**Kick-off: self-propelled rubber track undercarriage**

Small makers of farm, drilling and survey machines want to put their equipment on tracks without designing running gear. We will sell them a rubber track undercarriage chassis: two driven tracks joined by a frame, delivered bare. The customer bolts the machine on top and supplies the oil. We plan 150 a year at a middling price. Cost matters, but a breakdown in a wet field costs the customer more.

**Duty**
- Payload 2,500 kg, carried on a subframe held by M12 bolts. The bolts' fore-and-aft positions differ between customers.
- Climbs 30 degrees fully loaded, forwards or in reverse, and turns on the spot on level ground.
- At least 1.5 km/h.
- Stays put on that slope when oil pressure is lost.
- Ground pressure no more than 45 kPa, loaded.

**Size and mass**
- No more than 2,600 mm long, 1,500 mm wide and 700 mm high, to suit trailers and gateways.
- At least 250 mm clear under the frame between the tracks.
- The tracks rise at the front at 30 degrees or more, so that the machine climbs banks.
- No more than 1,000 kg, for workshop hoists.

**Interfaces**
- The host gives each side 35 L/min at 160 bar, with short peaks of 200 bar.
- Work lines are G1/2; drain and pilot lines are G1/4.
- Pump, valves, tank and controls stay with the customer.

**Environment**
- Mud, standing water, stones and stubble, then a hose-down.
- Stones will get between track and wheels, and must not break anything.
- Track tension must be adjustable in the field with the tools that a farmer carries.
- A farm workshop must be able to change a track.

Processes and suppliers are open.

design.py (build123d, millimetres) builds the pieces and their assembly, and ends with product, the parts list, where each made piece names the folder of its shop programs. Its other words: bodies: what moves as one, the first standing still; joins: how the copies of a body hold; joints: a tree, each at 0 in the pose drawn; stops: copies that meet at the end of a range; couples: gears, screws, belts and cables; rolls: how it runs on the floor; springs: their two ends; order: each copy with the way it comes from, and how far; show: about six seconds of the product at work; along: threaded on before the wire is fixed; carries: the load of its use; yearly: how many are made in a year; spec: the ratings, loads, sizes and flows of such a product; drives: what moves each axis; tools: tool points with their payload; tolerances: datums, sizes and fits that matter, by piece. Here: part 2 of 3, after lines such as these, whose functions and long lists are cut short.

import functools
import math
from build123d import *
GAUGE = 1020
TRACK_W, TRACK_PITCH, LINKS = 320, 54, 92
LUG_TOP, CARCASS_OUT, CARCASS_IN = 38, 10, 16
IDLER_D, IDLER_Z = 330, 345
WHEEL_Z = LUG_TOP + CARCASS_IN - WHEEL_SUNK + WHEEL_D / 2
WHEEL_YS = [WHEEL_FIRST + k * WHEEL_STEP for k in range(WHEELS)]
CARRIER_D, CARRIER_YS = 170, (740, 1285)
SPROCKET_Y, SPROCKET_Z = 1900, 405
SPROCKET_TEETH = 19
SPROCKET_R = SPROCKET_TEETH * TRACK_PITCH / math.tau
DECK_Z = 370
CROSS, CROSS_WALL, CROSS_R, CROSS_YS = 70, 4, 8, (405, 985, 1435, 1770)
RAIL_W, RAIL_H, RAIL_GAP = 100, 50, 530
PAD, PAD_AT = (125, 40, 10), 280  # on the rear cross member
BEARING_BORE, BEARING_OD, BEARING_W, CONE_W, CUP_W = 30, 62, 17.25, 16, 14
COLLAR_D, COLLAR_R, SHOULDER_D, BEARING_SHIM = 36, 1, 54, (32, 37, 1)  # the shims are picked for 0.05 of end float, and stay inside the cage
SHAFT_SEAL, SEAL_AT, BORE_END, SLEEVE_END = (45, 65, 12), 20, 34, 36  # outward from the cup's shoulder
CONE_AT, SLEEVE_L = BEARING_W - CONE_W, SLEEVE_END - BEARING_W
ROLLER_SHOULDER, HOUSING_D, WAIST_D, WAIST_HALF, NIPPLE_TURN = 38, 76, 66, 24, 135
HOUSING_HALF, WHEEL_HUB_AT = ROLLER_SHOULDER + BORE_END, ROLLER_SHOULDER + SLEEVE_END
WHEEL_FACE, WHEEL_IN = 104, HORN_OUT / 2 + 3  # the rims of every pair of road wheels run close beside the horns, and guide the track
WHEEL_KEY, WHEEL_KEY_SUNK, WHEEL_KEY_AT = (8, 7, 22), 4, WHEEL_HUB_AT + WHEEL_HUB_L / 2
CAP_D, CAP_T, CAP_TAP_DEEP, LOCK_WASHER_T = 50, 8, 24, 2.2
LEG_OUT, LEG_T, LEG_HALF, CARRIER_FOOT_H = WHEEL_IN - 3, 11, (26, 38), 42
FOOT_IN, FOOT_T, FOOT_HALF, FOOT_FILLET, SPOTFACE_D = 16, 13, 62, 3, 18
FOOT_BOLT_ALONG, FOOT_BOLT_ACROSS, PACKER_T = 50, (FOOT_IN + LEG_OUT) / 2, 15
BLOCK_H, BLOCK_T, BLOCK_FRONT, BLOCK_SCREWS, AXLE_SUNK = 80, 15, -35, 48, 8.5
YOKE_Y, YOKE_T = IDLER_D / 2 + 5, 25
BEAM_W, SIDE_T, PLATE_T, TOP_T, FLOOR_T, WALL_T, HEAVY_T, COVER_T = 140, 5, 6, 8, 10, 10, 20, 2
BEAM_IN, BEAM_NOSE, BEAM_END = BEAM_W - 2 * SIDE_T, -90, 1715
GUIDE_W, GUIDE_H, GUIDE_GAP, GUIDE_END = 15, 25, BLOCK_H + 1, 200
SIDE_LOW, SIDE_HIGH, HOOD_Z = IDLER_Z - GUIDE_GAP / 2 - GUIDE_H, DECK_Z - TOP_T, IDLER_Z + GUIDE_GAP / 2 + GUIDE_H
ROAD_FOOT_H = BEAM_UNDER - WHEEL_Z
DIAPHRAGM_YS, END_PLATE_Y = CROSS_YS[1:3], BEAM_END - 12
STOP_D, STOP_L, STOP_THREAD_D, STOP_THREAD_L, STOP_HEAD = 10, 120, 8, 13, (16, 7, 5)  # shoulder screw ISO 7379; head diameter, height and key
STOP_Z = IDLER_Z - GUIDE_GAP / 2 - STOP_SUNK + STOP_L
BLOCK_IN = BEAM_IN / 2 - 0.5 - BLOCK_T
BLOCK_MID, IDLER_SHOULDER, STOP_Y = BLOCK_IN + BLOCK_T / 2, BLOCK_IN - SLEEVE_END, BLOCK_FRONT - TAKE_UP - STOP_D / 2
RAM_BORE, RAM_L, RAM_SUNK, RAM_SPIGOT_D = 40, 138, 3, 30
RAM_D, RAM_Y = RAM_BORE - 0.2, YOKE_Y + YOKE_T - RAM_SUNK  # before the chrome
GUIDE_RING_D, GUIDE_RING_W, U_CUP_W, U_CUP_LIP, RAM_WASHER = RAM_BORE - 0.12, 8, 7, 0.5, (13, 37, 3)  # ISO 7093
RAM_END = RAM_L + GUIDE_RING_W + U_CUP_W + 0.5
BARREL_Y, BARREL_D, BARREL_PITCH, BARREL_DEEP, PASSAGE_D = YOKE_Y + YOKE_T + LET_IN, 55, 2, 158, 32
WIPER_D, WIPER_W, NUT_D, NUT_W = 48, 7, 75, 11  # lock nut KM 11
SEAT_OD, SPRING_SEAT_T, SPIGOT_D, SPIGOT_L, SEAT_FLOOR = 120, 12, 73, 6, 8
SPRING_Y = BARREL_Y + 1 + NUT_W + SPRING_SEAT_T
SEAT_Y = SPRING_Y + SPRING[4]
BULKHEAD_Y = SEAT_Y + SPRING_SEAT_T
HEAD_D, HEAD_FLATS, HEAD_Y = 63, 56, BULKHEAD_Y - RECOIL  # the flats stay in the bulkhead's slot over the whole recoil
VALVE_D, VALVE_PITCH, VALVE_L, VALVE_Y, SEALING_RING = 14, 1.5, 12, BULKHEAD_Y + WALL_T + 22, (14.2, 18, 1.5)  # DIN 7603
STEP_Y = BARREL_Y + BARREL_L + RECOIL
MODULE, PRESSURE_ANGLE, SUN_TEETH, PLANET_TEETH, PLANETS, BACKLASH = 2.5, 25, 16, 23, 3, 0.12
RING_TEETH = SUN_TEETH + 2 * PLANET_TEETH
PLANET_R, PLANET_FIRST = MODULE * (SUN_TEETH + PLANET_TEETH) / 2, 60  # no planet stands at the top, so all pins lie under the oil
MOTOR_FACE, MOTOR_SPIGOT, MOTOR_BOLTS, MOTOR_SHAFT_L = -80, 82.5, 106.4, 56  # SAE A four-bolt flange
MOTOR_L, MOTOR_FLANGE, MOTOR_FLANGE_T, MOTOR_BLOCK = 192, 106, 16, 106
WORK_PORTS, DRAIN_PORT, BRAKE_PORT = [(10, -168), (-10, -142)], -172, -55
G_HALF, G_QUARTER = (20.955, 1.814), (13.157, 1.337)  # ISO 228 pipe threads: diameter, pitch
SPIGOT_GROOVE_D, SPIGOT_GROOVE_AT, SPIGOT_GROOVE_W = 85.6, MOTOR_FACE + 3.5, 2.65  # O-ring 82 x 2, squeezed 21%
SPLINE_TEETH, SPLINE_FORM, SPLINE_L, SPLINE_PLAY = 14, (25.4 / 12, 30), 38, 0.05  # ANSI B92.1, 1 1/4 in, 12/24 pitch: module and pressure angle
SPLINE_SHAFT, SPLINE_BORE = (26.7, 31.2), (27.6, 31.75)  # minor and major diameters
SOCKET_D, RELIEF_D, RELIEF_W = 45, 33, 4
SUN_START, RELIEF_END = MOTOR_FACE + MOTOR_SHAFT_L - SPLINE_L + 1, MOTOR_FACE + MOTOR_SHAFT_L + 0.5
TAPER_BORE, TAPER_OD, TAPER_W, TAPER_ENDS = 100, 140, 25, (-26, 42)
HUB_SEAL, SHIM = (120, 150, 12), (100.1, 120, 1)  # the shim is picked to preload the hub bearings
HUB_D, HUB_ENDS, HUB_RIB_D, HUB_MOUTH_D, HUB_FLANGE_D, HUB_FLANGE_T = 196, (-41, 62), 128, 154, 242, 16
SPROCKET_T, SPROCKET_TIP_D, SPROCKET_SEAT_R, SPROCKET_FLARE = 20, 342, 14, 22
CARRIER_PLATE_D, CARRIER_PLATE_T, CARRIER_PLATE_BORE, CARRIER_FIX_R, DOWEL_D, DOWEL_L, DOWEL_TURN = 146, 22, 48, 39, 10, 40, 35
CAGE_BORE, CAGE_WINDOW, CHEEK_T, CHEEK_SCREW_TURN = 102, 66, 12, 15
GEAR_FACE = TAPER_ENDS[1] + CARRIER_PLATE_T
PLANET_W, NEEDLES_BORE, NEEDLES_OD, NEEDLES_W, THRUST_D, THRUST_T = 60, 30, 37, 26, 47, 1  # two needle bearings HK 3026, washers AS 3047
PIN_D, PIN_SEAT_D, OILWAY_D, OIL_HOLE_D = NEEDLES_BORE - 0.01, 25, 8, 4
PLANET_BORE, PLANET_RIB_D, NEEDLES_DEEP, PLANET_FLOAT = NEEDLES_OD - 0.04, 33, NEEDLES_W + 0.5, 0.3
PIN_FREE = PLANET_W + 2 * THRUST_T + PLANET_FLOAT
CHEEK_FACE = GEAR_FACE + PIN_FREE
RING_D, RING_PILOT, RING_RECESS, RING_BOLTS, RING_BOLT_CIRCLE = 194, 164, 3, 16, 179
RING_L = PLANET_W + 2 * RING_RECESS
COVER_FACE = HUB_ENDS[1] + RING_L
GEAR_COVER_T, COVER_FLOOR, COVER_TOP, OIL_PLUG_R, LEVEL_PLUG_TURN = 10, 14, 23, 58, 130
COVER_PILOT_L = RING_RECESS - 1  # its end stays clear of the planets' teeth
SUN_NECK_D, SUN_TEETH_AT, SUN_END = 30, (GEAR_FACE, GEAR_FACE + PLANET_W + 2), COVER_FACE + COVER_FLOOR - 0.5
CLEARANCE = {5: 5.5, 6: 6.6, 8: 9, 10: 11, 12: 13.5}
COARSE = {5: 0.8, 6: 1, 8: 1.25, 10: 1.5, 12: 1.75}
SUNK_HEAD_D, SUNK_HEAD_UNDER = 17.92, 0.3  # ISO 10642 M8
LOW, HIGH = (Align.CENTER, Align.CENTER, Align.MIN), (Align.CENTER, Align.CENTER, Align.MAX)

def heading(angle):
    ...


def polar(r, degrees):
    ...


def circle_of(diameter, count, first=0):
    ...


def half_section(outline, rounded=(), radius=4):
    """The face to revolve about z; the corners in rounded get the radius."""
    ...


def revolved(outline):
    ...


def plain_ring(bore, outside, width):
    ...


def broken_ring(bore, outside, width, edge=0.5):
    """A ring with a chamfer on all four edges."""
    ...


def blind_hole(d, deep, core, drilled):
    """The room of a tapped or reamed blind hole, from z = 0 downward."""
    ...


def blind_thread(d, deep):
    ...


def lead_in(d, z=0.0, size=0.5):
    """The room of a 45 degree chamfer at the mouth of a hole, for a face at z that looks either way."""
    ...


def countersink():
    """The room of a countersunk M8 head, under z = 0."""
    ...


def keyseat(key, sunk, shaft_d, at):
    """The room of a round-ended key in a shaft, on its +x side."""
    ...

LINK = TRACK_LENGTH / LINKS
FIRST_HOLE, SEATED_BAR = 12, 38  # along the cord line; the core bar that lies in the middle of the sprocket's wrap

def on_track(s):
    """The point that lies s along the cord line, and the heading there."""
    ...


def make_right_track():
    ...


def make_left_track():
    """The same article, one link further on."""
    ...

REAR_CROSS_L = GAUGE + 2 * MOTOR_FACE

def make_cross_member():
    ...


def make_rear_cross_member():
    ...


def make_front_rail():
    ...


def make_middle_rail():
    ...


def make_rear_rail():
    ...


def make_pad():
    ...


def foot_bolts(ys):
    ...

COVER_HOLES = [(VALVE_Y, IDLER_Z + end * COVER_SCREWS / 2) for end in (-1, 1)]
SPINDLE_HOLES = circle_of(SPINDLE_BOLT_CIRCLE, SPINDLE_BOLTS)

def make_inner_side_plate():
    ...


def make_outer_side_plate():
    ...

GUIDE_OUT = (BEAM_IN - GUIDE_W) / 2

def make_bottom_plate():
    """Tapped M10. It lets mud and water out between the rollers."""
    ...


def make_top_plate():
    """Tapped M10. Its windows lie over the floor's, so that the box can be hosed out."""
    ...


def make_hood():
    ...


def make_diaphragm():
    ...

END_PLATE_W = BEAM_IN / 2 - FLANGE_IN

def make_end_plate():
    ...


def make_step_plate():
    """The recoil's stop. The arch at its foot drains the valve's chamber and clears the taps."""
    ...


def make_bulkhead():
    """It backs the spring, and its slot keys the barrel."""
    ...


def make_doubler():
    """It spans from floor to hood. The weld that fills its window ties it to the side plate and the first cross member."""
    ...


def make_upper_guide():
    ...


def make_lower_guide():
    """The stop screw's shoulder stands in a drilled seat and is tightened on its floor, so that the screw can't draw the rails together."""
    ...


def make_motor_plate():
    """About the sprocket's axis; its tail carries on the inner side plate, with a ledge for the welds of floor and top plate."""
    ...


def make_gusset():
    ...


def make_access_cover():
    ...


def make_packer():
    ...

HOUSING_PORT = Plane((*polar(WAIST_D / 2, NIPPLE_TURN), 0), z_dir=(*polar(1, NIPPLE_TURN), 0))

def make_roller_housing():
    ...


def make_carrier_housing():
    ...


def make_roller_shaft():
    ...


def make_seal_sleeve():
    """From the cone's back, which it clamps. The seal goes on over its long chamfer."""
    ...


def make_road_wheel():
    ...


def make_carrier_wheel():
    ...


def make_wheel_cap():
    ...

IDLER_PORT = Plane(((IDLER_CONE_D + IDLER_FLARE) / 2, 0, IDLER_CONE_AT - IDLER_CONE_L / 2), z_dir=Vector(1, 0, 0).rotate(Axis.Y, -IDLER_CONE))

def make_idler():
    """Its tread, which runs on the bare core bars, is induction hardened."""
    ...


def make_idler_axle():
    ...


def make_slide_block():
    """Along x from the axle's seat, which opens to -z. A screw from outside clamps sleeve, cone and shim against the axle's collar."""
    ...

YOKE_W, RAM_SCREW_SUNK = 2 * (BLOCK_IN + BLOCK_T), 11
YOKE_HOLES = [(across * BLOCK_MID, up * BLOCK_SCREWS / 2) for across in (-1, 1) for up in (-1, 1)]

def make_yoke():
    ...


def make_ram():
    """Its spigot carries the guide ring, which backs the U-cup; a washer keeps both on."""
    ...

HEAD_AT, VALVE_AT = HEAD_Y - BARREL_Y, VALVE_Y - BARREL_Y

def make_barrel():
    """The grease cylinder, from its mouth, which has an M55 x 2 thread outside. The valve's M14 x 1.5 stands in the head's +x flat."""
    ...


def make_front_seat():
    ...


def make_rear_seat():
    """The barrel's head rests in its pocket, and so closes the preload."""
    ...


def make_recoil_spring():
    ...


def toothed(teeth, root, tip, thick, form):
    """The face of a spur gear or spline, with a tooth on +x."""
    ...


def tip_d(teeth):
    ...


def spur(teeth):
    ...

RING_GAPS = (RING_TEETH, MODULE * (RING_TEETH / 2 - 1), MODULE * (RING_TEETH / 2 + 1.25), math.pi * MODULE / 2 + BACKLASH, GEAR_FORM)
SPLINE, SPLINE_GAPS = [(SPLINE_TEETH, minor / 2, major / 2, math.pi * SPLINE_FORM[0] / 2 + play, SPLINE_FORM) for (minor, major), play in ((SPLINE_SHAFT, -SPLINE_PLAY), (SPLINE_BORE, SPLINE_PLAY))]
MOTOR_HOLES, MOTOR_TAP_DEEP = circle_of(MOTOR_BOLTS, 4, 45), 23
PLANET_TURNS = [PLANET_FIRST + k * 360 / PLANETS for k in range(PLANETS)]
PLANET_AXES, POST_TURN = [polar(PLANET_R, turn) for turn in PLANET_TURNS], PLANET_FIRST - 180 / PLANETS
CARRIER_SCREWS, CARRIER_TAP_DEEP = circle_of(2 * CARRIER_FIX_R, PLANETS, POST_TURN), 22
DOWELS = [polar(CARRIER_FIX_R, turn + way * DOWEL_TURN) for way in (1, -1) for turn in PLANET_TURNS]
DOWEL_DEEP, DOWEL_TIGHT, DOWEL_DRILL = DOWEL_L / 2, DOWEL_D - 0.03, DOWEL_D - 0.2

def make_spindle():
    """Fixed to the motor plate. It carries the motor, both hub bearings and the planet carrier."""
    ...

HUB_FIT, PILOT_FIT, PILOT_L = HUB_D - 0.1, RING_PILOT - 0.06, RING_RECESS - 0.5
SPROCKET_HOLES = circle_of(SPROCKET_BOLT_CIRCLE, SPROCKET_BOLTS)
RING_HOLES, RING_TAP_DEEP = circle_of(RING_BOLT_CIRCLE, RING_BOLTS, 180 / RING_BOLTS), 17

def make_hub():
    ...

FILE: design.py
def sprocket_outline():
    """A seat for a core bar lies on +x."""
    seat, flare, step = SPROCKET_R - CARCASS_IN + SPROCKET_SEAT_R, math.radians(SPROCKET_FLARE), 360 / SPROCKET_TEETH
    tip, way = SPROCKET_TIP_D / 2, heading(flare)
    foot = Vector(seat, 0) + heading(flare + math.pi / 2) * SPROCKET_SEAT_R
    crest = foot + way * (math.sqrt(foot.dot(way) ** 2 - foot.length ** 2 + tip ** 2) - foot.dot(way))
    with BuildSketch() as outline:
        with BuildLine():
            for at in (k * step for k in range(SPROCKET_TEETH)):
                feet, crests = [[Vector(p.X, side * p.Y).rotate(Axis.Z, at) for side in (-1, 1)] for p in (foot, crest)]
                ThreePointArc(feet[0], polar(seat - SPROCKET_SEAT_R, at), feet[1])
                for ends in zip(feet, crests):
                    Line(*ends)
                ThreePointArc(crests[1], polar(tip, at + step / 2), crests[0].rotate(Axis.Z, step))
        make_face()
    return outline.sketch


def make_sprocket():
    """From z = 0, the face that meets the hub's flange."""
    with BuildPart() as sprocket:
        extrude(sprocket_outline(), amount=SPROCKET_T)
        Hole(HUB_D / 2)
        add([lead_in(HUB_D, face, 1) for face in (0, SPROCKET_T)], mode=Mode.SUBTRACT)
        with Locations(*SPROCKET_HOLES):
            Hole(CLEARANCE[12] / 2)
    return sprocket.part


SHIM_BOSS_D, SHIM_FACE = TAPER_BORE - 0.2, TAPER_ENDS[1] + SHIM[2]
PLANET_CARRIER = [(CARRIER_PLATE_BORE, TAPER_ENDS[1]), (SHIM_BOSS_D, TAPER_ENDS[1]), (SHIM_BOSS_D, SHIM_FACE), (SHIM[1], SHIM_FACE), (CARRIER_PLATE_D, SHIM_FACE + 3),
                  (CARRIER_PLATE_D, CHEEK_FACE), (CAGE_BORE, CHEEK_FACE), (CAGE_BORE, GEAR_FACE), (CARRIER_PLATE_BORE, GEAR_FACE)]
POST_CIRCLE = (CAGE_BORE + CARRIER_PLATE_D) / 2
POST_DOWELS, POST_DOWEL_DEEP = circle_of(POST_CIRCLE, PLANETS, POST_TURN), DOWEL_L - CHEEK_T + 1
CHEEK_SCREWS, CHEEK_TAP_DEEP = [at for way in (-1, 1) for at in circle_of(POST_CIRCLE, PLANETS, POST_TURN + way * CHEEK_SCREW_TURN)], 16


def make_planet_carrier():
    """It stands still on the spindle, takes the reaction through six dowels and closes the hub bearings over the shim. Its three posts carry the cheek."""
    with BuildPart() as carrier:
        revolve(half_section(PLANET_CARRIER), Axis.Z)
        with Locations((0, 0, GEAR_FACE)), PolarLocations(CARRIER_PLATE_D / 2, PLANETS, PLANET_FIRST):
            Box(CARRIER_PLATE_D, CAGE_WINDOW, PIN_FREE, align=LOW, mode=Mode.SUBTRACT)
        for places, d in ((PLANET_AXES, PIN_SEAT_D), (DOWELS, DOWEL_D), (CARRIER_SCREWS, CLEARANCE[12])):
            with Locations(*places):
                Hole(d / 2)
        with Locations(*PLANET_AXES):
            add(lead_in(PIN_SEAT_D, GEAR_FACE), mode=Mode.SUBTRACT)
        with Locations((0, 0, CHEEK_FACE)):
            with Locations(*CHEEK_SCREWS):
                add(blind_thread(8, CHEEK_TAP_DEEP), mode=Mode.SUBTRACT)
            with Locations(*POST_DOWELS):
                add(blind_hole(DOWEL_TIGHT, POST_DOWEL_DEEP + 1, DOWEL_DRILL, POST_DOWEL_DEEP + 3), mode=Mode.SUBTRACT)
    return carrier.part


def make_carrier_cheek():
    """From z = 0, the face on the posts. It holds the pins' outer ends, and shuts them in by their shoulders."""
    with BuildPart() as cheek:
        Cylinder(CARRIER_PLATE_D / 2, CHEEK_T, align=LOW)
        for places, d in (([(0, 0)], CARRIER_PLATE_BORE), (PLANET_AXES, PIN_SEAT_D), (POST_DOWELS, DOWEL_D), (CHEEK_SCREWS, CLEARANCE[8])):
            with Locations(*places):
                Hole(d / 2)
        with Locations((0, 0, CHEEK_T)), Locations(*CHEEK_SCREWS):
            add(countersink(), mode=Mode.SUBTRACT)
    return cheek.part


PIN_TIGHT, PIN_SLIP, PIN_SUNK = PIN_SEAT_D + 0.04, PIN_SEAT_D - 0.02, CARRIER_PLATE_T - 1.5
PIN_SHOULDER, PIN_END, OIL_HOLE_AT = PIN_FREE - 0.1, PIN_FREE + CHEEK_T - 0.5, PIN_FREE / 2
PLANET_PIN = [(0, -PIN_SUNK), (PIN_TIGHT - 1, -PIN_SUNK), (PIN_TIGHT, 1.5 - PIN_SUNK), (PIN_TIGHT, 0), (PIN_D, 0), (PIN_D, PIN_SHOULDER - 0.5), (PIN_D - 1, PIN_SHOULDER),
              (PIN_SLIP, PIN_SHOULDER), (PIN_SLIP, PIN_END - 1), (PIN_SLIP - 2, PIN_END), (0, PIN_END)]
OILWAY_END = OIL_HOLE_AT - OIL_HOLE_D


def make_planet_pin():
    """From the carrier's face. Oil runs in at its outer end and out between the two needle bearings."""
    with BuildPart() as pin:
        revolve(half_section(PLANET_PIN), Axis.Z)
        revolve(half_section([(0, PIN_END), (OILWAY_D, PIN_END), (OILWAY_D, OILWAY_END), (0, OILWAY_END - 0.3 * OILWAY_D)]), Axis.Z, mode=Mode.SUBTRACT)
        with Locations((0, 0, OIL_HOLE_AT)):
            Cylinder(OIL_HOLE_D / 2, 2 * PIN_D, rotation=(0, 90, 0), mode=Mode.SUBTRACT)
    return pin.part


PLANET_SEAT = [(PLANET_BORE + 1, 0), (PLANET_BORE, 0.5), (PLANET_BORE, NEEDLES_DEEP), (PLANET_RIB_D, NEEDLES_DEEP)]


def make_planet():
    """A needle bearing is pressed in from each end, up to the rib."""
    with BuildPart() as planet:
        extrude(spur(PLANET_TEETH), amount=PLANET_W)
        revolve(half_section([(0, 0), *PLANET_SEAT, *[(d, PLANET_W - z) for d, z in PLANET_SEAT[::-1]], (0, PLANET_W)]), Axis.Z, mode=Mode.SUBTRACT)
    return planet.part


SPLINE_END, SOCKET_FLOOR, SOCKET_MOUTH = RELIEF_END - RELIEF_W, RELIEF_END + 1, SPLINE_BORE[1] + 1
SUN_NECK = [(SOCKET_D, SOCKET_FLOOR + 6), (SUN_NECK_D, SOCKET_FLOOR + 22), (SUN_NECK_D, SUN_TEETH_AT[0] - 10), (SUN_NECK_D + 3, SUN_TEETH_AT[0]), (tip_d(SUN_TEETH), SUN_TEETH_AT[0])]
SUN_OUTSIDE = [(SOCKET_D - 2, SUN_START), (SOCKET_D, SUN_START + 1), *SUN_NECK, (tip_d(SUN_TEETH), SUN_TEETH_AT[1]), (16, SUN_TEETH_AT[1]), (16, SUN_END - 1), (14, SUN_END), (0, SUN_END)]
SUN_SOCKET = [(SOCKET_MOUTH, SUN_START), (SPLINE_BORE[0], SUN_START + (SOCKET_MOUTH - SPLINE_BORE[0]) / 2), (SPLINE_BORE[0], SPLINE_END), (RELIEF_D, SPLINE_END),
              (RELIEF_D, RELIEF_END), (SPLINE_BORE[0], RELIEF_END), (SPLINE_BORE[0], SOCKET_FLOOR), (0, SOCKET_FLOOR)]


def make_sun_shaft():
    """Its socket sits on the motor's spline. On that play and its long neck it floats between the three planets."""
    with BuildPart() as sun:
        revolve(half_section(SUN_OUTSIDE + SUN_SOCKET[::-1]), Axis.Z)
        extrude(Plane.XY.offset(SUN_START) * toothed(*SPLINE_GAPS), amount=SPLINE_END - SUN_START, mode=Mode.SUBTRACT)
        with BuildSketch(Plane.XY.offset(SUN_TEETH_AT[0])):
            Circle(tip_d(SUN_TEETH))
            add(spur(SUN_TEETH), mode=Mode.SUBTRACT)
        extrude(amount=SUN_TEETH_AT[1] - SUN_TEETH_AT[0], mode=Mode.SUBTRACT)
    return sun.part


def make_ring_gear():
    """From z = 0, the face that meets the hub."""
    with BuildPart() as ring:
        Cylinder(RING_D / 2, RING_L, align=LOW)
        extrude(toothed(*RING_GAPS), amount=RING_L, mode=Mode.SUBTRACT)
        with Locations((0, 0, 0), (0, 0, RING_L)):
            Cylinder(RING_PILOT / 2, 2 * RING_RECESS, mode=Mode.SUBTRACT)
            add(lead_in(RING_PILOT), mode=Mode.SUBTRACT)
        with Locations(*RING_HOLES):
            Hole(CLEARANCE[8] / 2)
    return ring.part


COVER_BORE, DOME_D = CARRIER_PLATE_D + 5, RING_BOLT_CIRCLE - 15
GEAR_COVER = [(0, COVER_FLOOR), (COVER_BORE, COVER_FLOOR), (COVER_BORE, -COVER_PILOT_L), (PILOT_FIT - 1, -COVER_PILOT_L), (PILOT_FIT, 0.5 - COVER_PILOT_L), (PILOT_FIT, 0), (RING_D, 0),
              (RING_D, GEAR_COVER_T - 1), (RING_D - 2, GEAR_COVER_T), (DOME_D, GEAR_COVER_T), (DOME_D, COVER_TOP - 3), (DOME_D - 6, COVER_TOP), (0, COVER_TOP)]
OIL_PLUGS = [polar(OIL_PLUG_R, turn) for turn in (180, 180 - LEVEL_PLUG_TURN)]


def make_gear_cover():
    """From z = 0, the face that meets the ring gear. Both faces of the ring are laid in flange sealant.
    With one plug at the bottom the case is filled with gear oil up to the other, which lies over the upper planets' pins."""
    with BuildPart() as cover:
        revolve(half_section(GEAR_COVER), Axis.Z)
        for places, d in ((RING_HOLES, CLEARANCE[8]), (OIL_PLUGS, G_QUARTER[0])):
            with Locations(*places):
                Hole(d / 2)
    return cover.part


# ---------------------------------------------------------------- bought parts

PORT_FACE, PORT_DEEP, BRAKE_D = MOTOR_BLOCK / 2 + 3, 16, 108
PORTS = ([(Plane((x, PORT_FACE, z), z_dir=(0, 1, 0)), G_HALF) for x, z in WORK_PORTS]
         + [(Plane((PORT_FACE + 2, 0, DRAIN_PORT), x_dir=(0, 0, -1), z_dir=(1, 0, 0)), G_QUARTER), (Plane((-BRAKE_D / 2 - 2, 0, BRAKE_PORT), z_dir=(-1, 0, 0)), G_QUARTER)])


def make_motor_case():
    """From the flange's face: spigot, neck, brake housing, gear set, valve block and end cover."""
    block, cover = -124, 6 - MOTOR_L
    barrel = [(0, 6), (MOTOR_SPIGOT - 1, 6), (MOTOR_SPIGOT - 0.05, 5.2), (MOTOR_SPIGOT - 0.05, -32), (BRAKE_D - 6, -34), (BRAKE_D, -37), (BRAKE_D, -72), (100, -73), (104, -74), (104, -115), (100, -116),
              (104, -117), (104, block), (72, block), (72, 2 - MOTOR_L), (68, -MOTOR_L), (0, -MOTOR_L)]
    with BuildPart() as motor:
        revolve(half_section(barrel), Axis.Z)
        with BuildSketch(Plane.XY.offset(block)):
            RectangleRounded(MOTOR_BLOCK, MOTOR_BLOCK, 30)
        extrude(amount=cover - block)
        with Locations(*[(x, y, -MOTOR_FLANGE_T) for x, y in MOTOR_HOLES]):
            Cylinder(11, MOTOR_L, align=HIGH, mode=Mode.SUBTRACT)
        with BuildSketch():
            RectangleRounded(MOTOR_FLANGE, MOTOR_FLANGE, 15)
            with Locations(*MOTOR_HOLES):
                Circle(CLEARANCE[12] / 2, mode=Mode.SUBTRACT)
        extrude(amount=-MOTOR_FLANGE_T)
        with BuildSketch(Plane.XY.offset(-MOTOR_L)), PolarLocations(24, 4, 45):
            RegularPolygon(7.5, 6)
        extrude(amount=-5)
        for port, (d, _) in PORTS:
            with Locations(port):
                Cylinder(d / 2 + 5, PORT_DEEP, align=HIGH)
                Cylinder(d / 2, PORT_DEEP, align=HIGH, mode=Mode.SUBTRACT)
        with Locations((0, 0, 6)):
            Hole(35.1 / 2, 66.2)
    return motor.part


def make_motor_shaft():
    root = MOTOR_SHAFT_L - SPLINE_L
    with BuildPart() as shaft:
        revolve(half_section([(0, -60), (35, -60), (35, 8), (SPLINE_SHAFT[1], 8), (SPLINE_SHAFT[1], root), (0, root)]), Axis.Z)
        extrude(Plane.XY.offset(root) * toothed(*SPLINE), amount=SPLINE_L)
    return shaft.part


def hexagon(across_flats, z=0):
    with BuildSketch(Plane.XY.offset(z)) as nut:
        RegularPolygon(across_flats / 2, 6, major_radius=False)
    return nut.sketch


def shank(d, length):
    return [(0, -length), (d - 1.2, -length), (d, 0.6 - length), (d, 0)]


def socket_screw(d, length, head_d, head_h, key):
    with BuildPart() as screw:
        revolve(half_section([*shank(d, length), (head_d, 0), (head_d, 0.9 * head_h), (head_d - 0.2 * head_h, head_h), (0, head_h)]), Axis.Z)
        extrude(hexagon(key, head_h), amount=-0.55 * d, mode=Mode.SUBTRACT)
    return screw.part


def cap_screw(d, length):
    """ISO 4762"""
    head_d, key = {5: (8.5, 4), 8: (13, 6), 10: (16, 8), 12: (18, 10)}[d]
    return socket_screw(d, length, head_d, d, key)


PLUGS = {G_HALF: (14, 26, 4, 10), G_QUARTER: (12, 18, 3, 6)}  # DIN 908: thread length, head diameter and height, key
NIPPLE_L = 5.5


def pipe_plug(thread):
    return socket_screw(thread[0], *PLUGS[thread])


def make_cap_bolt():
    """ISO 4017 M10 x 30"""
    with BuildPart() as bolt:
        revolve(half_section([*shank(10, 30), (0, 0)]), Axis.Z)
        extrude(hexagon(16), amount=6.4)
    return bolt.part


def make_sunk_screw():
    """ISO 10642 M8 x 25"""
    with BuildPart() as screw:
        revolve(half_section([*shank(8, 25)[:3], (8, (8 - SUNK_HEAD_D) / 2), (SUNK_HEAD_D, 0), (0, 0)]), Axis.Z)
        extrude(hexagon(5), amount=-3.5, mode=Mode.SUBTRACT)
    return screw.part


def make_stop_screw():
    """ISO 7379, 10 x 120 with an M8 end"""
    with BuildPart() as screw:
        add(socket_screw(STOP_THREAD_D, STOP_L + STOP_THREAD_L, *STOP_HEAD))
        Cylinder(STOP_D / 2, STOP_L, align=HIGH)
    return screw.part


def make_lock_nut():
    """DIN 981 KM 11, with four slots for a hook spanner."""
    with BuildPart() as nut:
        add(plain_ring(BARREL_D, NUT_D, NUT_W))
        with PolarLocations(NUT_D / 2, 4):
            Box(6, 7, NUT_W, align=LOW, mode=Mode.SUBTRACT)
    return nut.part


def nipple(d, length, across_flats, high):
    """A ball check with a DIN 71412 head, on a hexagon."""
    with BuildPart() as body:
        revolve(half_section([*shank(d, length), (6, 0), (6, high), (5, high + 1.5), (5, high + 3), (6.5, high + 5), (4.5, high + 8), (0, high + 8)]), Axis.Z)
        extrude(hexagon(across_flats), amount=high)
        Hole(1)
    return body.part


def make_grease_valve():
    """A turn of its hexagon lets grease out."""
    return nipple(VALVE_D, VALVE_L, 19, 10)


def make_grease_nipple():
    return nipple(6, NIPPLE_L, 7, 3)


def make_drain_elbow():
    """A swivel elbow with a blanking cap, its outlet along +x."""
    rise = 18
    with BuildPart() as elbow:
        revolve(half_section([*shank(G_QUARTER[0], PLUGS[G_QUARTER][0]), (18, 0), (18, rise + 6), (12, rise + 9), (0, rise + 9)]), Axis.Z)
        extrude(hexagon(19), amount=6)
        with Locations((0, 0, rise)):
            Cylinder(7, 45, rotation=(0, 90, 0), align=LOW)
        extrude(Plane((36, 0, rise), z_dir=(1, 0, 0)) * hexagon(22), amount=22)
    return elbow.part


def parallel_key(key):
    """Its underside lies on x = 0."""
    return keyseat(key, 0, 0, 0)


def cassette_seal(bore, outside, width):
    """Its lips and labyrinth run on its own inner sleeve; their inside is left off"""
    gap = [(bore + 4, width), (bore + 4, width - 1), (bore + 6, width - 1), (bore + 6, width)]
    return revolved([(bore, 0.5), (bore + 1, 0), (outside - 1, 0), (outside, 0.5), (outside, width), *gap[::-1], (bore, width)])


def lip_seal(bore, outside, width):
    """Its open side faces -z."""
    return revolved([(bore, 1), (bore + 3, 1), (bore + 4, width - 2), (outside - 4, width - 2), (outside - 4, 0), (outside - 1, 0), (outside, 0.5), (outside, width - 0.5), (outside - 1, width), (bore + 1, width), (bore, width - 2)])


def u_cup(bore, outside, width):
    """Its lips face +z. They are drawn as they stand free, into the faces that they press on."""
    middle, flare = (bore + outside) / 2, 2 * U_CUP_LIP
    return revolved([(bore, 0), (outside, 0), (outside, width / 2), (outside + flare, width - 1), (outside - 2, width), (middle, width / 2), (bore + 2, width), (bore - flare, width - 1), (bore, width / 2)])


def o_ring(bore, cord):
    with BuildPart() as ring:
        Torus((bore + cord) / 2, cord / 2)
    return ring.part


def make_dowel():
    return revolved([(0, 0), (DOWEL_D - 2, 0), (DOWEL_D, 1), (DOWEL_D, DOWEL_L - 1), (DOWEL_D - 2, DOWEL_L), (0, DOWEL_L)])


def roller_bearing():
    """Cone with rollers, and cup; the cup's back is on z = 0."""
    cone = [(BEARING_BORE, CONE_AT), (38, CONE_AT), (51, CONE_AT + 1), (56.9, CUP_W), (54, CUP_W + 1), (42, CUP_W + 1), (42, BEARING_W), (BEARING_BORE + 2, BEARING_W), (BEARING_BORE, BEARING_W - 1)]
    return revolved(cone), revolved([(50, 0), (BEARING_OD - 2, 0), (BEARING_OD, 1), (BEARING_OD, CUP_W), (57, CUP_W)])


def taper_bearing():
    """Cone with rollers, its back on z = 0; cup."""
    cone = [(TAPER_BORE, 1), (TAPER_BORE + 2, 0), (116, 0), (116, 2), (131, 4), (134.9, 5), (127.4, TAPER_W - 2), (112, TAPER_W), (TAPER_BORE, TAPER_W)]
    return revolved(cone), revolved([(135, 5), (TAPER_OD, 5), (TAPER_OD, TAPER_W - 1), (TAPER_OD - 2, TAPER_W), (126.7, TAPER_W)])


# ---------------------------------------------------------------- places

SIDES = {"left": -1, "right": 1}
ENDS = (-1, 1)


def across(side, out, y, z):
    """On one track, so far outward from its middle: z points outward and x up."""
    return Location(Plane((side * (GAUGE / 2 + out), y, z), x_dir=(0, 0, 1), z_dir=(side, 0, 0)))


def along(side, y, z=IDLER_Z):
    """In the middle of one track: z points to the rear and y up."""
    return Location(Plane((side * GAUGE / 2, y, z), x_dir=(-1, 0, 0), z_dir=(0, 1, 0)))


def lying(side, z, y=0, out=0):
    """x points to the rear and z up."""
    return Location(Plane((side * (GAUGE / 2 + out), y, z), x_dir=(0, 1, 0), z_dir=(0, 0, 1)))


def upright(side, out, thick, y=0, z=0):
    """For a plate whose middle lies so far outward: x points to the rear and y up."""
    return Location(Plane.YZ.offset(side * (GAUGE / 2 + out) - thick / 2)) * Pos(y, z)


def facing(end, z=0):
    """So far toward one end of an axis, with z pointing to that end."""
    return Rot(90 - 90 * end, 0, 0) * Pos(0, 0, z)


def flat(side, z):
    """For the floor or the top plate, turned over on the right so that its notch lies inward. z: its middle."""
    return lying(side, z) * facing(-side)


CARRIER_Z = DECK_Z + CARRIER_FOOT_H
ROAD = [across(side, 0, y, WHEEL_Z) for side in ENDS for y in WHEEL_YS]
CARRIERS = [across(side, 0, y, CARRIER_Z + lift) * Rot(0, 0, 180) for side in ENDS for y, lift in zip(CARRIER_YS, (0, PACKER_T))]
ROLLERS = ROAD + CARRIERS
HOUSINGS = [place * facing(-1 if place.position.X > 0 else 1) for place in ROLLERS]  # turned so that left and right have their nipples on the same side
IDLERS = [across(side, 0, 0, IDLER_Z) for side in ENDS]
BORES = [(place, ROLLER_SHOULDER) for place in ROLLERS] + [(place, IDLER_SHOULDER) for place in IDLERS]
BEARINGS = [place * facing(end, shoulder) for place, shoulder in BORES for end in ENDS]
NIPPLES = [place * Location(HOUSING_PORT) for place in HOUSINGS] + [place * Location(IDLER_PORT) for place in IDLERS]
BARRELS = [along(side, BARREL_Y) * Rot(0, 0, 90 + 90 * side) for side in ENDS]
VALVES = [place * Location(Plane((HEAD_FLATS / 2, 0, VALVE_AT), z_dir=(1, 0, 0))) for place in BARRELS]
DRIVES = [across(side, 0, SPROCKET_Y, SPROCKET_Z) for side in ENDS]
SEATED = math.degrees(on_track(FIRST_HOLE + (SEATED_BAR + 0.5) * LINK)[1])
RATIO = -RING_TEETH / SUN_TEETH
HUBS = [drive * Rot(0, 0, side * SEATED) for side, drive in zip(ENDS, DRIVES)]
SUNS = [drive * Rot(0, 0, side * SEATED * RATIO) for side, drive in zip(ENDS, DRIVES)]
PINS = [drive * Rot(0, 0, turn) * Pos(PLANET_R, 0, GEAR_FACE) for drive in DRIVES for turn in PLANET_TURNS]
PLANET_SPINS = [(side * SEATED - turn) * RING_TEETH / PLANET_TEETH for side in ENDS for turn in PLANET_TURNS]
PLANET_PLACES = [pin * Pos(0, 0, THRUST_T + PLANET_FLOAT / 2) * Rot(0, 0, spin) for pin, spin in zip(PINS, PLANET_SPINS)]
MOTORS = [drive * Pos(0, 0, MOTOR_FACE) for drive in DRIVES]
SIDE_OUT, GUIDE_UP = (BEAM_W - SIDE_T) / 2, (GUIDE_GAP + GUIDE_H) / 2
FLIP = Rot(180, 0, 0)
FOOT_SCREWS = [[place * Location(Plane.YZ.offset(height - FOOT_T)) * Pos(*at) * FLIP for at in foot_bolts([0])]
               for places, height in ((ROAD, ROAD_FOOT_H), (CARRIERS, CARRIER_FOOT_H)) for place in places]
PACKED = [len(ROAD) + 1, len(ROAD) + 3]  # the rollers that stand on packers
PLAIN = [k for k in range(len(ROLLERS)) if k not in PACKED]


def rail_places(bay):
    y = (CROSS_YS[bay] + CROSS_YS[bay + 1]) / 2
    return [Location(Plane((side * (RAIL_GAP + RAIL_W) / 2, y, DECK_Z), x_dir=(0, -side, 0), z_dir=(0, 0, -1))) for side in ENDS]


if __name__ == "__main__":
    cross_member, front_rail, middle_rail, rear_rail = make_cross_member(), make_front_rail(), make_middle_rail(), make_rear_rail()
    inner_plate, outer_plate, bottom_plate, top_plate = make_inner_side_plate(), make_outer_side_plate(), make_bottom_plate(), make_top_plate()
    hood, step_plate, diaphragm, bulkhead, upper_guide, lower_guide = make_hood(), make_step_plate(), make_diaphragm(), make_bulkhead(), make_upper_guide(), make_lower_guide()
    motor_plate, end_plate, gusset, doubler, pad, access_cover, packer = make_motor_plate(), make_end_plate(), make_gusset(), make_doubler(), make_pad(), make_access_cover(), make_packer()
    roller_housing, carrier_housing, roller_shaft, seal_sleeve = make_roller_housing(), make_carrier_housing(), make_roller_shaft(), make_seal_sleeve()
    road_wheel, carrier_wheel, wheel_cap = make_road_wheel(), make_carrier_wheel(), make_wheel_cap()
    idler, idler_axle, slide_block, yoke, ram, barrel = make_idler(), make_idler_axle(), make_slide_block(), make_yoke(), make_ram(), make_barrel()
    front_seat, rear_seat, recoil_spring = make_front_seat(), make_rear_seat(), make_recoil_spring()
    spindle, hub, sprocket, planet_carrier, carrier_cheek = make_spindle(), make_hub(), make_sprocket(), make_planet_carrier(), make_carrier_cheek()
    planet_pin, planet, sun_shaft, ring_gear, gear_cover = make_planet_pin(), make_planet(), make_sun_shaft(), make_ring_gear(), make_gear_cover()
    motor_case, motor_shaft, (inner_ring, outer_ring), (cone, cup) = make_motor_case(), make_motor_shaft(), roller_bearing(), taper_bearing()
    shaft_seal, hub_seal, wiper, spigot_seal = cassette_seal(*SHAFT_SEAL), cassette_seal(*HUB_SEAL), lip_seal(RAM_D, WIPER_D, WIPER_W), o_ring(82, 2)
    guide_ring, ram_seal, ram_washer = broken_ring(RAM_SPIGOT_D, GUIDE_RING_D, GUIDE_RING_W, 0.2), u_cup(RAM_SPIGOT_D, RAM_BORE, U_CUP_W), plain_ring(*RAM_WASHER)

    sealing_ring, shim, bearing_shim, lock_washer = plain_ring(*SEALING_RING), plain_ring(*SHIM), plain_ring(*BEARING_SHIM), plain_ring(10.2, 18.1, LOCK_WASHER_T)
    needles, thrust_washer = broken_ring(NEEDLES_BORE + 0.02, NEEDLES_OD, NEEDLES_W), plain_ring(NEEDLES_BORE + 0.2, THRUST_D, THRUST_T)
    wheel_key, dowel, lock_nut = parallel_key(WHEEL_KEY), make_dowel(), make_lock_nut()
    grease_valve, grease_nipple, port_plug, small_plug = make_grease_valve(), make_grease_nipple(), pipe_plug(G_HALF), pipe_plug(G_QUARTER)
    cap_bolt, sunk_screw, m5x8, m8x40, m8x90, stop_screw = make_cap_bolt(), make_sunk_screw(), cap_screw(5, 8), cap_screw(8, 40), cap_screw(8, 90), make_stop_screw()
    m10x25, m10x40, m12x20, m12x35, m12x40 = cap_screw(10, 25), cap_screw(10, 40), cap_screw(12, 20), cap_screw(12, 35), cap_screw(12, 40)
    tapers = [facing(end, end * at) * FLIP for end, at in zip(ENDS, TAPER_ENDS)]

    assembly = Compound(children=[
        *[Pos(0, y, DECK_Z - CROSS / 2) * cross_member for y in CROSS_YS[:-1]],  # Cross member
        Pos(0, CROSS_YS[-1], DECK_Z - CROSS / 2) * make_rear_cross_member(),  # Rear cross member-1
        *[place * front_rail for place in rail_places(0)],  # Front rail
        *[place * middle_rail for place in rail_places(1)],  # Middle rail
        *[place * rear_rail for place in rail_places(2)],  # Rear rail
        *[Pos(side * PAD_AT, CROSS_YS[-1], DECK_Z) * pad for side in ENDS],  # Pad
        *[upright(side, -SIDE_OUT, SIDE_T) * inner_plate for side in ENDS],  # Inner side plate
        *[upright(side, SIDE_OUT, SIDE_T) * outer_plate for side in ENDS],  # Outer side plate
        *[flat(side, SIDE_LOW - FLOOR_T / 2) * Pos(0, 0, -FLOOR_T / 2) * bottom_plate for side in ENDS],  # Bottom plate
        *[flat(side, SIDE_HIGH + TOP_T / 2) * Pos(0, 0, -TOP_T / 2) * top_plate for side in ENDS],  # Top plate
        *[lying(side, HOOD_Z) * hood for side in ENDS],  # Hood
        *[along(side, STEP_Y, SIDE_LOW) * step_plate for side in ENDS],  # Step plate
        *[along(side, y - SIDE_T / 2, SIDE_LOW) * diaphragm for side in ENDS for y in DIAPHRAGM_YS],  # Diaphragm
        *[along(side, END_PLATE_Y, SIDE_LOW) * Pos(side * (END_PLATE_W - BEAM_IN) / 2, 0) * end_plate for side in ENDS],  # End plate
        *[upright(side, -(BEAM_W + PLATE_T) / 2, PLATE_T, CROSS_YS[0], DECK_Z - CROSS / 2) * doubler for side in ENDS],  # Doubler
        *[along(side, BULKHEAD_Y, SIDE_LOW) * bulkhead for side in ENDS],  # Bulkhead
        *[lying(side, IDLER_Z + GUIDE_UP, out=end * GUIDE_OUT) * upper_guide for side in ENDS for end in ENDS],  # Upper guide
        *[lying(side, IDLER_Z - GUIDE_UP, out=end * GUIDE_OUT) * lower_guide for side in ENDS for end in ENDS],  # Lower guide
        *[upright(side, MOTOR_FACE + HEAVY_T / 2, HEAVY_T, SPROCKET_Y, SPROCKET_Z) * motor_plate for side in ENDS],  # Motor plate
        *[Pos(side * REAR_CROSS_L / 2, CROSS_YS[-1] + CROSS / 2, DECK_Z - CROSS + CROSS_R + PLATE_T / 2) * Rot(0, 90 + 90 * side, 0) * Pos(0, 0, -PLATE_T / 2) * gusset for side in ENDS],  # Gusset
        *[upright(side, (BEAM_W + COVER_T) / 2, COVER_T) * access_cover for side in ENDS],  # Access cover
        *[across(side, BEAM_W / 2 + COVER_T, y, z) * m5x8 for side in ENDS for y, z in COVER_HOLES],  # Cover screw
        *[lying(side, DECK_Z, CARRIER_YS[1]) * packer for side in ENDS],  # Packer
        Pos(-GAUGE / 2, 0, 0) * make_left_track(),  # Left track-1
        Pos(GAUGE / 2, 0, 0) * make_right_track(),  # Right track-1
        *[place * roller_housing for place in HOUSINGS[:len(ROAD)]],  # Roller housing
        *[place * carrier_housing for place in HOUSINGS[len(ROAD):]],  # Carrier housing
        *[place * m10x25 for k in PLAIN for place in FOOT_SCREWS[k]],  # Foot screw
        *[place * m10x40 for k in PACKED for place in FOOT_SCREWS[k]],  # Packer screw
        *[place * roller_shaft for place in ROLLERS],  # Roller shaft
        *[place * inner_ring for place in BEARINGS],  # Bearing inner ring
        *[place * outer_ring for place in BEARINGS],  # Bearing outer ring
        *[place * Pos(0, 0, CONE_AT - BEARING_SHIM[2]) * bearing_shim for place in BEARINGS],  # Bearing shim
        *[place * Pos(0, 0, BEARING_W) * seal_sleeve for place in BEARINGS],  # Seal sleeve
        *[place * Pos(0, 0, SEAL_AT) * shaft_seal for place in BEARINGS],  # Shaft seal
        *[place * Pos(0, 0, 0.5) * grease_nipple for place in NIPPLES],  # Grease nipple
        *[place * facing(end, WHEEL_KEY_AT) * Pos(BEARING_BORE / 2 - WHEEL_KEY_SUNK, 0) * wheel_key for place in ROLLERS for end in ENDS],  # Wheel key
        *[place * facing(end, WHEEL_HUB_AT) * road_wheel for place in ROAD for end in ENDS],  # Road wheel
        *[place * facing(end, WHEEL_HUB_AT) * carrier_wheel for place in CARRIERS for end in ENDS],  # Carrier wheel
        *[place * facing(end, WHEEL_FACE) * wheel_cap for place in ROLLERS for end in ENDS],  # Wheel cap
        *[place * facing(end, WHEEL_FACE + CAP_T) * lock_washer for place in ROLLERS for end in ENDS],  # Lock washer
        *[place * facing(end, WHEEL_FACE + CAP_T + LOCK_WASHER_T) * cap_bolt for place in ROLLERS for end in ENDS],  # Cap bolt
        *[place * idler for place in IDLERS],  # Idler
        *[place * idler_axle for place in IDLERS],  # Idler axle
        *[upright(side, end * BLOCK_MID, 0, 0, IDLER_Z) * facing(side * end) * slide_block for side in ENDS for end in ENDS],  # Slide block
        *[place * facing(end, BLOCK_IN + BLOCK_T - SUNK_HEAD_UNDER) * sunk_screw for place in IDLERS for end in ENDS],  # Axle screw
        *[along(side, YOKE_Y) * yoke for side in ENDS],  # Yoke
        *[along(side, YOKE_Y + YOKE_T) * Pos(*at) * m8x40 for side in ENDS for at in YOKE_HOLES],  # Yoke screw
        *[along(side, RAM_Y) * ram for side in ENDS],  # Ram
        *[along(side, YOKE_Y + RAM_SCREW_SUNK) * FLIP * m10x25 for side in ENDS],  # Ram screw
        *[along(side, RAM_Y + RAM_L) * guide_ring for side in ENDS],  # Guide ring
        *[along(side, RAM_Y + RAM_L + GUIDE_RING_W) * ram_seal for side in ENDS],  # Ram seal
        *[along(side, RAM_Y + RAM_END) * ram_washer for side in ENDS],  # Ram washer
        *[along(side, RAM_Y + RAM_END + RAM_WASHER[2]) * m12x20 for side in ENDS],  # Seal screw
        *[place * barrel for place in BARRELS],  # Barrel
        *[along(side, BARREL_Y + WIPER_W) * FLIP * wiper for side in ENDS],  # Wiper
        *[along(side, SPRING_Y - SPRING_SEAT_T - NUT_W) * lock_nut for side in ENDS],  # Lock nut
        *[along(side, SPRING_Y) * FLIP * front_seat for side in ENDS],  # Front seat
        *[along(side, SPRING_Y) * recoil_spring for side in ENDS],  # Recoil spring
        *[along(side, SEAT_Y) * rear_seat for side in ENDS],  # Rear seat
        *[place * sealing_ring for place in VALVES],  # Valve ring
        *[place * Pos(0, 0, SEALING_RING[2]) * grease_valve for place in VALVES],  # Grease valve
        *[lying(side, STOP_Z, STOP_Y, end * GUIDE_OUT) * stop_screw for side in ENDS for end in ENDS],  # Stop screw
        *[place * spindle for place in DRIVES],  # Spindle
        *[place * Pos(x, y, MOTOR_FACE) * FLIP * m12x35 for place in DRIVES for x, y in SPINDLE_HOLES],  # Spindle screw
        *[place * at * cone for place in DRIVES for at in tapers],  # Hub bearing cone
        *[place * at * cup for place in DRIVES for at in tapers],  # Hub bearing cup
        *[place * hub for place in HUBS],  # Hub
        *[place * Pos(0, 0, HUB_ENDS[0] + HUB_SEAL[2] + 1) * FLIP * hub_seal for place in HUBS],  # Hub seal
        *[place * Pos(0, 0, -SPROCKET_T / 2) * sprocket for place in HUBS],  # Sprocket
        *[place * Pos(x, y, SPROCKET_T / 2) * m12x35 for place in HUBS for x, y in SPROCKET_HOLES],  # Sprocket screw
        *[place * Pos(0, 0, TAPER_ENDS[1]) * shim for place in DRIVES],  # Shim
        *[place * planet_carrier for place in DRIVES],  # Planet carrier
        *[place * Pos(x, y, TAPER_ENDS[1] - DOWEL_DEEP) * dowel for place in DRIVES for x, y in DOWELS],  # Dowel
        *[place * Pos(x, y, GEAR_FACE) * m12x40 for place in DRIVES for x, y in CARRIER_SCREWS],  # Carrier screw
        *[place * planet_pin for place in PINS],  # Planet pin
        *[place * Pos(0, 0, z) * thrust_washer for place in PINS for z in (0, PIN_FREE - THRUST_T)],  # Thrust washer
        *[place * planet for place in PLANET_PLACES],  # Planet
        *[place * Pos(0, 0, z) * needles for place in PLANET_PLACES for z in (NEEDLES_DEEP - NEEDLES_W, PLANET_W - NEEDLES_DEEP)],  # Needle bearing
        *[place * Pos(0, 0, CHEEK_FACE) * carrier_cheek for place in DRIVES],  # Carrier cheek
        *[place * Pos(x, y, CHEEK_FACE - POST_DOWEL_DEEP) * dowel for place in DRIVES for x, y in POST_DOWELS],  # Post dowel
        *[place * Pos(x, y, CHEEK_FACE + CHEEK_T - SUNK_HEAD_UNDER) * sunk_screw for place in DRIVES for x, y in CHEEK_SCREWS],  # Cheek screw
        *[place * Pos(0, 0, HUB_ENDS[1]) * ring_gear for place in HUBS],  # Ring gear
        *[place * Pos(0, 0, COVER_FACE) * gear_cover for place in HUBS],  # Gear cover
        *[place * Pos(x, y, COVER_FACE + GEAR_COVER_T) * m8x90 for place in HUBS for x, y in RING_HOLES],  # Ring screw
        *[place * Pos(x, y, COVER_FACE + COVER_TOP) * sealing_ring for place in HUBS for x, y in OIL_PLUGS],  # Plug ring
        *[place * Pos(x, y, COVER_FACE + COVER_TOP + SEALING_RING[2]) * small_plug for place in HUBS for x, y in OIL_PLUGS],  # Oil plug
        *[place * sun_shaft for place in SUNS],  # Sun shaft
        *[place * Pos(0, 0, SPIGOT_GROOVE_AT) * spigot_seal for place in DRIVES],  # Spigot seal
        *[place * motor_case for place in MOTORS],  # Motor case
        *[place * Pos(0, 0, MOTOR_FACE) * motor_shaft for place in SUNS],  # Motor shaft
        *[place * Pos(x, y, -MOTOR_FLANGE_T) * FLIP * m12x35 for place in MOTORS for x, y in MOTOR_HOLES],  # Motor screw
        *[place * Location(port) * port_plug for place in MOTORS for port, _ in PORTS[:2]],  # Port plug
        *[place * Location(PORTS[k][0]) * small_plug for place, k in ((MOTORS[0], 3), (MOTORS[1], 3), (MOTORS[1], 2))],  # Small plug
        MOTORS[0] * Location(PORTS[2][0]) * make_drain_elbow(),  # Drain elbow-1
    ])


# ---------------------------------------------------------------- product

def of(name, group, each=1):
    """The copies of a piece that belong to one group (a side, a roller, a planet), counted from 0."""
    return [f"{name}-{group * each + k + 1}" for k in range(each)]


def one(name, group):
    return of(name, group)[0]


def made(material, finish, *names):
    return {name: {"folder": name.lower().replace(" ", "_"), "material": material, "finish": finish} for name in names}


def bought(name, material, finish, grams, **more):
    return {"bought": name, "material": material, "finish": finish, "grams": grams, **more}


def screw(name):
    return {"bought": name, "finish": "blackened steel"}


def male(thread, length=0):
    return [{"male": True, "d": thread[0], "pitch": thread[1], "from": [0, 0, 0], "to": [0, 0, -(length or PLUGS[thread][0])]}]


def put(names, way=None, travel=0):
    return {"put": [names] if isinstance(names, str) else names, **({"from": list(way), "travel": travel} if way else {})}


def group(name, steps):
    return {"group": name, "steps": steps}


X, Y, Z = (1, 0, 0), (0, 1, 0), (0, 0, 1)
FRONT, DOWN = (0, -1, 0), (0, 0, -1)
PAINT, WHEEL_PAINT, BLUE = "#24242b paint", "#38383a paint", "#14609c paint"
TRACK = f"rubber track {TRACK_W} x {TRACK_PITCH} x {LINKS} with forged steel cores and steel cords"
MOTOR = "orbital hydraulic motor 315 cm3, 35 L/min, 650 N m at 160 bar, 815 N m at 200 bar intermittent, with spring-applied disc brake 1000 N m and 14-tooth splined shaft"
ROLLER, TAPER = "taper roller bearing 30206 30 x 62 x 17.25", "taper roller bearing 32920 100 x 140 x 25"
DOWEL = bought(f"hardened dowel pin ISO 8734 {DOWEL_D} m6 x {DOWEL_L}", "steel", "steel", 24)

pieces = {
    **made("structural steel S355", PAINT, "Cross member", "Rear cross member", "Front rail", "Middle rail", "Rear rail", "Pad", "Inner side plate", "Outer side plate", "Bottom plate",
           "Top plate", "Hood", "Step plate", "Diaphragm", "End plate", "Doubler", "Bulkhead", "Upper guide", "Lower guide", "Motor plate", "Gusset", "Access cover", "Packer", "Wheel cap"),
    **made("structural steel S355", "steel", "Carrier cheek"),
    **made("ductile iron", WHEEL_PAINT, "Roller housing", "Carrier housing", "Road wheel", "Carrier wheel", "Spindle", "Hub", "Gear cover"),
    **made("steel C45", "blackened steel", "Seal sleeve", "Slide block", "Yoke", "Front seat", "Rear seat"),
    **made("steel C45", "chrome", "Ram"),
    **made("alloy steel 42CrMo4", WHEEL_PAINT, "Idler", "Sprocket", "Ring gear", "Barrel"),
    **made("alloy steel 42CrMo4", "steel", "Roller shaft", "Idler axle", "Planet carrier"),
    **made("case-hardening steel 16MnCr5", "steel", "Planet pin", "Planet", "Sun shaft"),
    **made("spring steel", PAINT, "Recoil spring"),
    "Left track": bought(TRACK, "rubber", "#2e2e30 rubber", 150000),
    "Right track": bought(TRACK, "rubber", "#2e2e30 rubber", 150000),
    "Motor case": bought(MOTOR, "cast iron", BLUE, 12000, threads=[{"male": False, "d": d, "pitch": pitch, "from": list(port.origin), "to": list(port.origin - port.z_dir * PORT_DEEP)} for port, (d, pitch) in PORTS]),
    "Motor shaft": bought(MOTOR, "steel", "steel", 860),
    "Bearing inner ring": bought(ROLLER, "steel", "steel", 150),
    "Bearing outer ring": bought(ROLLER, "steel", "steel", 80),
    "Bearing shim": bought("precision steel shim ring 32 x 37 x 1", "steel", "steel", 2),
    "Shim": bought("shim ring DIN 988 100 x 120 x 1", "steel", "steel", 27),
    "Hub bearing cone": bought(TAPER, "steel", "steel", 800),
    "Hub bearing cup": bought(TAPER, "steel", "steel", 340),
    "Needle bearing": bought("drawn cup needle roller bearing HK 3026 30 x 37 x 26", "steel", "steel", 48),
    "Thrust washer": bought("thrust washer AS 3047 30 x 47 x 1", "steel", "steel", 8),
    "Shaft seal": bought("multi-lip cassette mud seal 45 x 65 x 12 NBR", "rubber NBR", "black rubber", 55),
    "Hub seal": bought("cassette shaft seal 120 x 150 x 12 NBR", "rubber NBR", "black rubber", 130),
    "Wiper": bought("rod wiper seal 40 x 48 x 7 NBR", "rubber NBR", "black rubber", 10),
    "Ram seal": bought("polyurethane U-cup piston seal 30 x 40 x 7, 500 bar with back-up ring", "TPU", "#1f5fa8 plastic", 4),
    "Guide ring": bought("POM back-up and guide ring 30 x 40 x 8", "acetal (POM)", "white plastic", 6),
    "Ram washer": bought("washer ISO 7093 13 x 37 x 3", "steel", "steel", 22),
    "Spigot seal": {"bought": "ORING 82x2", "material": "rubber NBR"},
    "Valve ring": bought("copper sealing ring DIN 7603 A 14 x 18 x 1.5", "copper", "copper", 1.3),
    "Plug ring": bought("copper sealing ring DIN 7603 A 14 x 18 x 1.5", "copper", "copper", 1.3),
    "Wheel key": bought("parallel key DIN 6885 A 8 x 7 x 22", "steel", "steel", 9),
    "Dowel": DOWEL,
    "Post dowel": DOWEL,
    "Grease valve": bought("track adjuster grease valve M14 x 1.5", "steel", "zinc steel", 40, threads=male((VALVE_D, VALVE_PITCH), VALVE_L)),
    "Grease nipple": bought("grease nipple DIN 71412 A M6", "steel", "zinc steel", 3, threads=male((6, COARSE[6]), NIPPLE_L)),
    "Port plug": bought("screw plug DIN 908 G1/2 with captive seal", "steel", BLUE, 35, threads=male(G_HALF)),
    "Small plug": bought("screw plug DIN 908 G1/4 with captive seal", "steel", BLUE, 15, threads=male(G_QUARTER)),
    "Oil plug": bought("screw plug DIN 908 G1/4", "steel", "zinc steel", 15, threads=male(G_QUARTER)),
    "Drain elbow": bought("hydraulic swivel elbow G1/4 with blanking cap", "steel", BLUE, 130, threads=male(G_QUARTER)),
    "Stop screw": bought(f"socket shoulder screw ISO 7379 {STOP_D} x {STOP_L}, M{STOP_THREAD_D}, class 012.9", "steel", "blackened steel", 88,
                         threads=[{"male": True, "d": STOP_THREAD_D, "pitch": COARSE[STOP_THREAD_D], "from": [0, 0, -STOP_L], "to": [0, 0, -STOP_L - STOP_THREAD_L]}]),
    "Lock washer": bought("spring lock washer DIN 127 B10", "spring steel", "zinc steel", 3),
    # Socket screws are of class 10.9. The lock nuts and every screw but the covers' are set with medium threadlocker.
    "Lock nut": bought("lock nut DIN 981 KM 11 M55 x 2", "steel", "steel", 160, threads=[{"male": False, "d": BARREL_D, "pitch": BARREL_PITCH, "from": [0, 0, 0], "to": [0, 0, NUT_W]}]),
    "Cap bolt": {"bought": "ISO4017 M10x30", "finish": "zinc steel"},
    "Cover screw": screw("ISO4762 M5x8"),
    "Axle screw": screw("ISO10642 M8x25"),
    "Cheek screw": screw("ISO10642 M8x25"),
    "Yoke screw": screw("ISO4762 M8x40"),
    "Ring screw": screw("ISO4762 M8x90"),
    "Foot screw": screw("ISO4762 M10x25"),
    "Ram screw": screw("ISO4762 M10x25"),
    "Packer screw": screw("ISO4762 M10x40"),
    "Seal screw": screw("ISO4762 M12x20"),
    "Spindle screw": screw("ISO4762 M12x35"),
    "Sprocket screw": screw("ISO4762 M12x35"),
    "Motor screw": screw("ISO4762 M12x35"),
    "Carrier screw": screw("ISO4762 M12x40"),
}
bodies, joins, joints, stops, couples, springs, drives, order = {"frame": []}, [], [], [], [], [], [], []


def hinge(name, on, place, copies):
    bodies[name] = copies
    joints.append({"name": name, "type": "hinge", "on": on, "moves": name, "at": list(place.position), "axis": X})


def weld(first, *others):
    """MIG welds, 3.5 mm throat; their beads, and the bevels of the beams' flush seams, are left off"""
    joins.extend([first, other, "weld"] for other in others)


def fit_bearings(k, name, shaft, bore, side):
    """Joins and steps for bore k, which is packed with grease. Each cup, cone and seal is pressed from its own end, by its own ring, to a shoulder."""
    shims, cones, cups, sleeves, seals = (of(piece, k, 2) for piece in ("Bearing shim", "Bearing inner ring", "Bearing outer ring", "Seal sleeve", "Shaft seal"))
    joins.extend([[cone, shaft, "press"] for cone in cones] + [[part, bore, "press"] for part in cups + seals])
    ways = [(side * end, 0, 0) for end in ENDS]
    order.append(group(f"{name} shaft", [put(shaft), put(shims[0], ways[0], 80), put(cones[0], ways[0], 80)]))
    return [put(bore), put(one("Grease nipple", k), (NIPPLES[k] * Pos(0, 0, 1)).position - NIPPLES[k].position, 10), *[put(cups[e], ways[e], 50) for e in (0, 1)],
            put(f"@{name} shaft", ways[0], 190), put(shims[1], ways[1], 80), put(cones[1], ways[1], 80), *[put(parts[e], ways[e], 70) for parts in (sleeves, seals) for e in (0, 1)]]


def on_shaft(k):
    return [copy for piece in ("Bearing shim", "Bearing inner ring", "Seal sleeve") for copy in of(piece, k, 2)]


# Frame: each beam is welded on its own, then both to the ladder.
crosses = [*of("Cross member", 0, 3), "Rear cross member-1"]
order.append(put(crosses))
for bay, name in enumerate(("Front rail", "Middle rail", "Rear rail")):
    order.append(put(of(name, 0, 2), Z, 80))
    for rail in of(name, 0, 2):
        weld(rail, *crosses[bay:bay + 2])
order.append(put(of("Pad", 0, 2), Z, 20))
weld(crosses[3], *of("Pad", 0, 2))

for n, (hand, side) in enumerate(SIDES.items()):
    outward, inward = (side, 0, 0), (-side, 0, 0)
    inner, outer, floor, roof, lid, plate, brace = (one(name, n) for name in ("Inner side plate", "Outer side plate", "Bottom plate", "Top plate", "Hood", "Motor plate", "Gusset"))
    step, wall, end_wall, patch = (one(name, n) for name in ("Step plate", "Bulkhead", "End plate", "Doubler"))
    uppers, lowers, ribs = of("Upper guide", n, 2), of("Lower guide", n, 2), [wall, step, *of("Diaphragm", n, 2)]
    weld(floor, *lowers, *ribs, end_wall, inner, outer, plate)
    weld(lid, *uppers, step, inner, outer)
    weld(roof, step, end_wall, inner, outer, plate, *crosses[1:3])
    weld(inner, *ribs, plate, patch, *crosses[:3])
    weld(outer, *ribs, end_wall)
    weld(plate, end_wall, crosses[3], brace)
    weld(brace, crosses[3])
    order += [group(f"{hand} hood", [put(lid), put(uppers, DOWN, 40)]),
              group(f"{hand} beam", [put(floor), put(lowers, Z, 40), put(ribs, Z, 40), put(inner, inward, 30), put(outer, outward, 30), put(plate, inward, 40), put(end_wall, Z, 130),
                                     put(roof, Z, 150), put(f"@{hand} hood", Z, 60), put(patch, inward, 30)]),
              put(f"@{hand} beam", outward, 60), put(brace, Y, 240)]
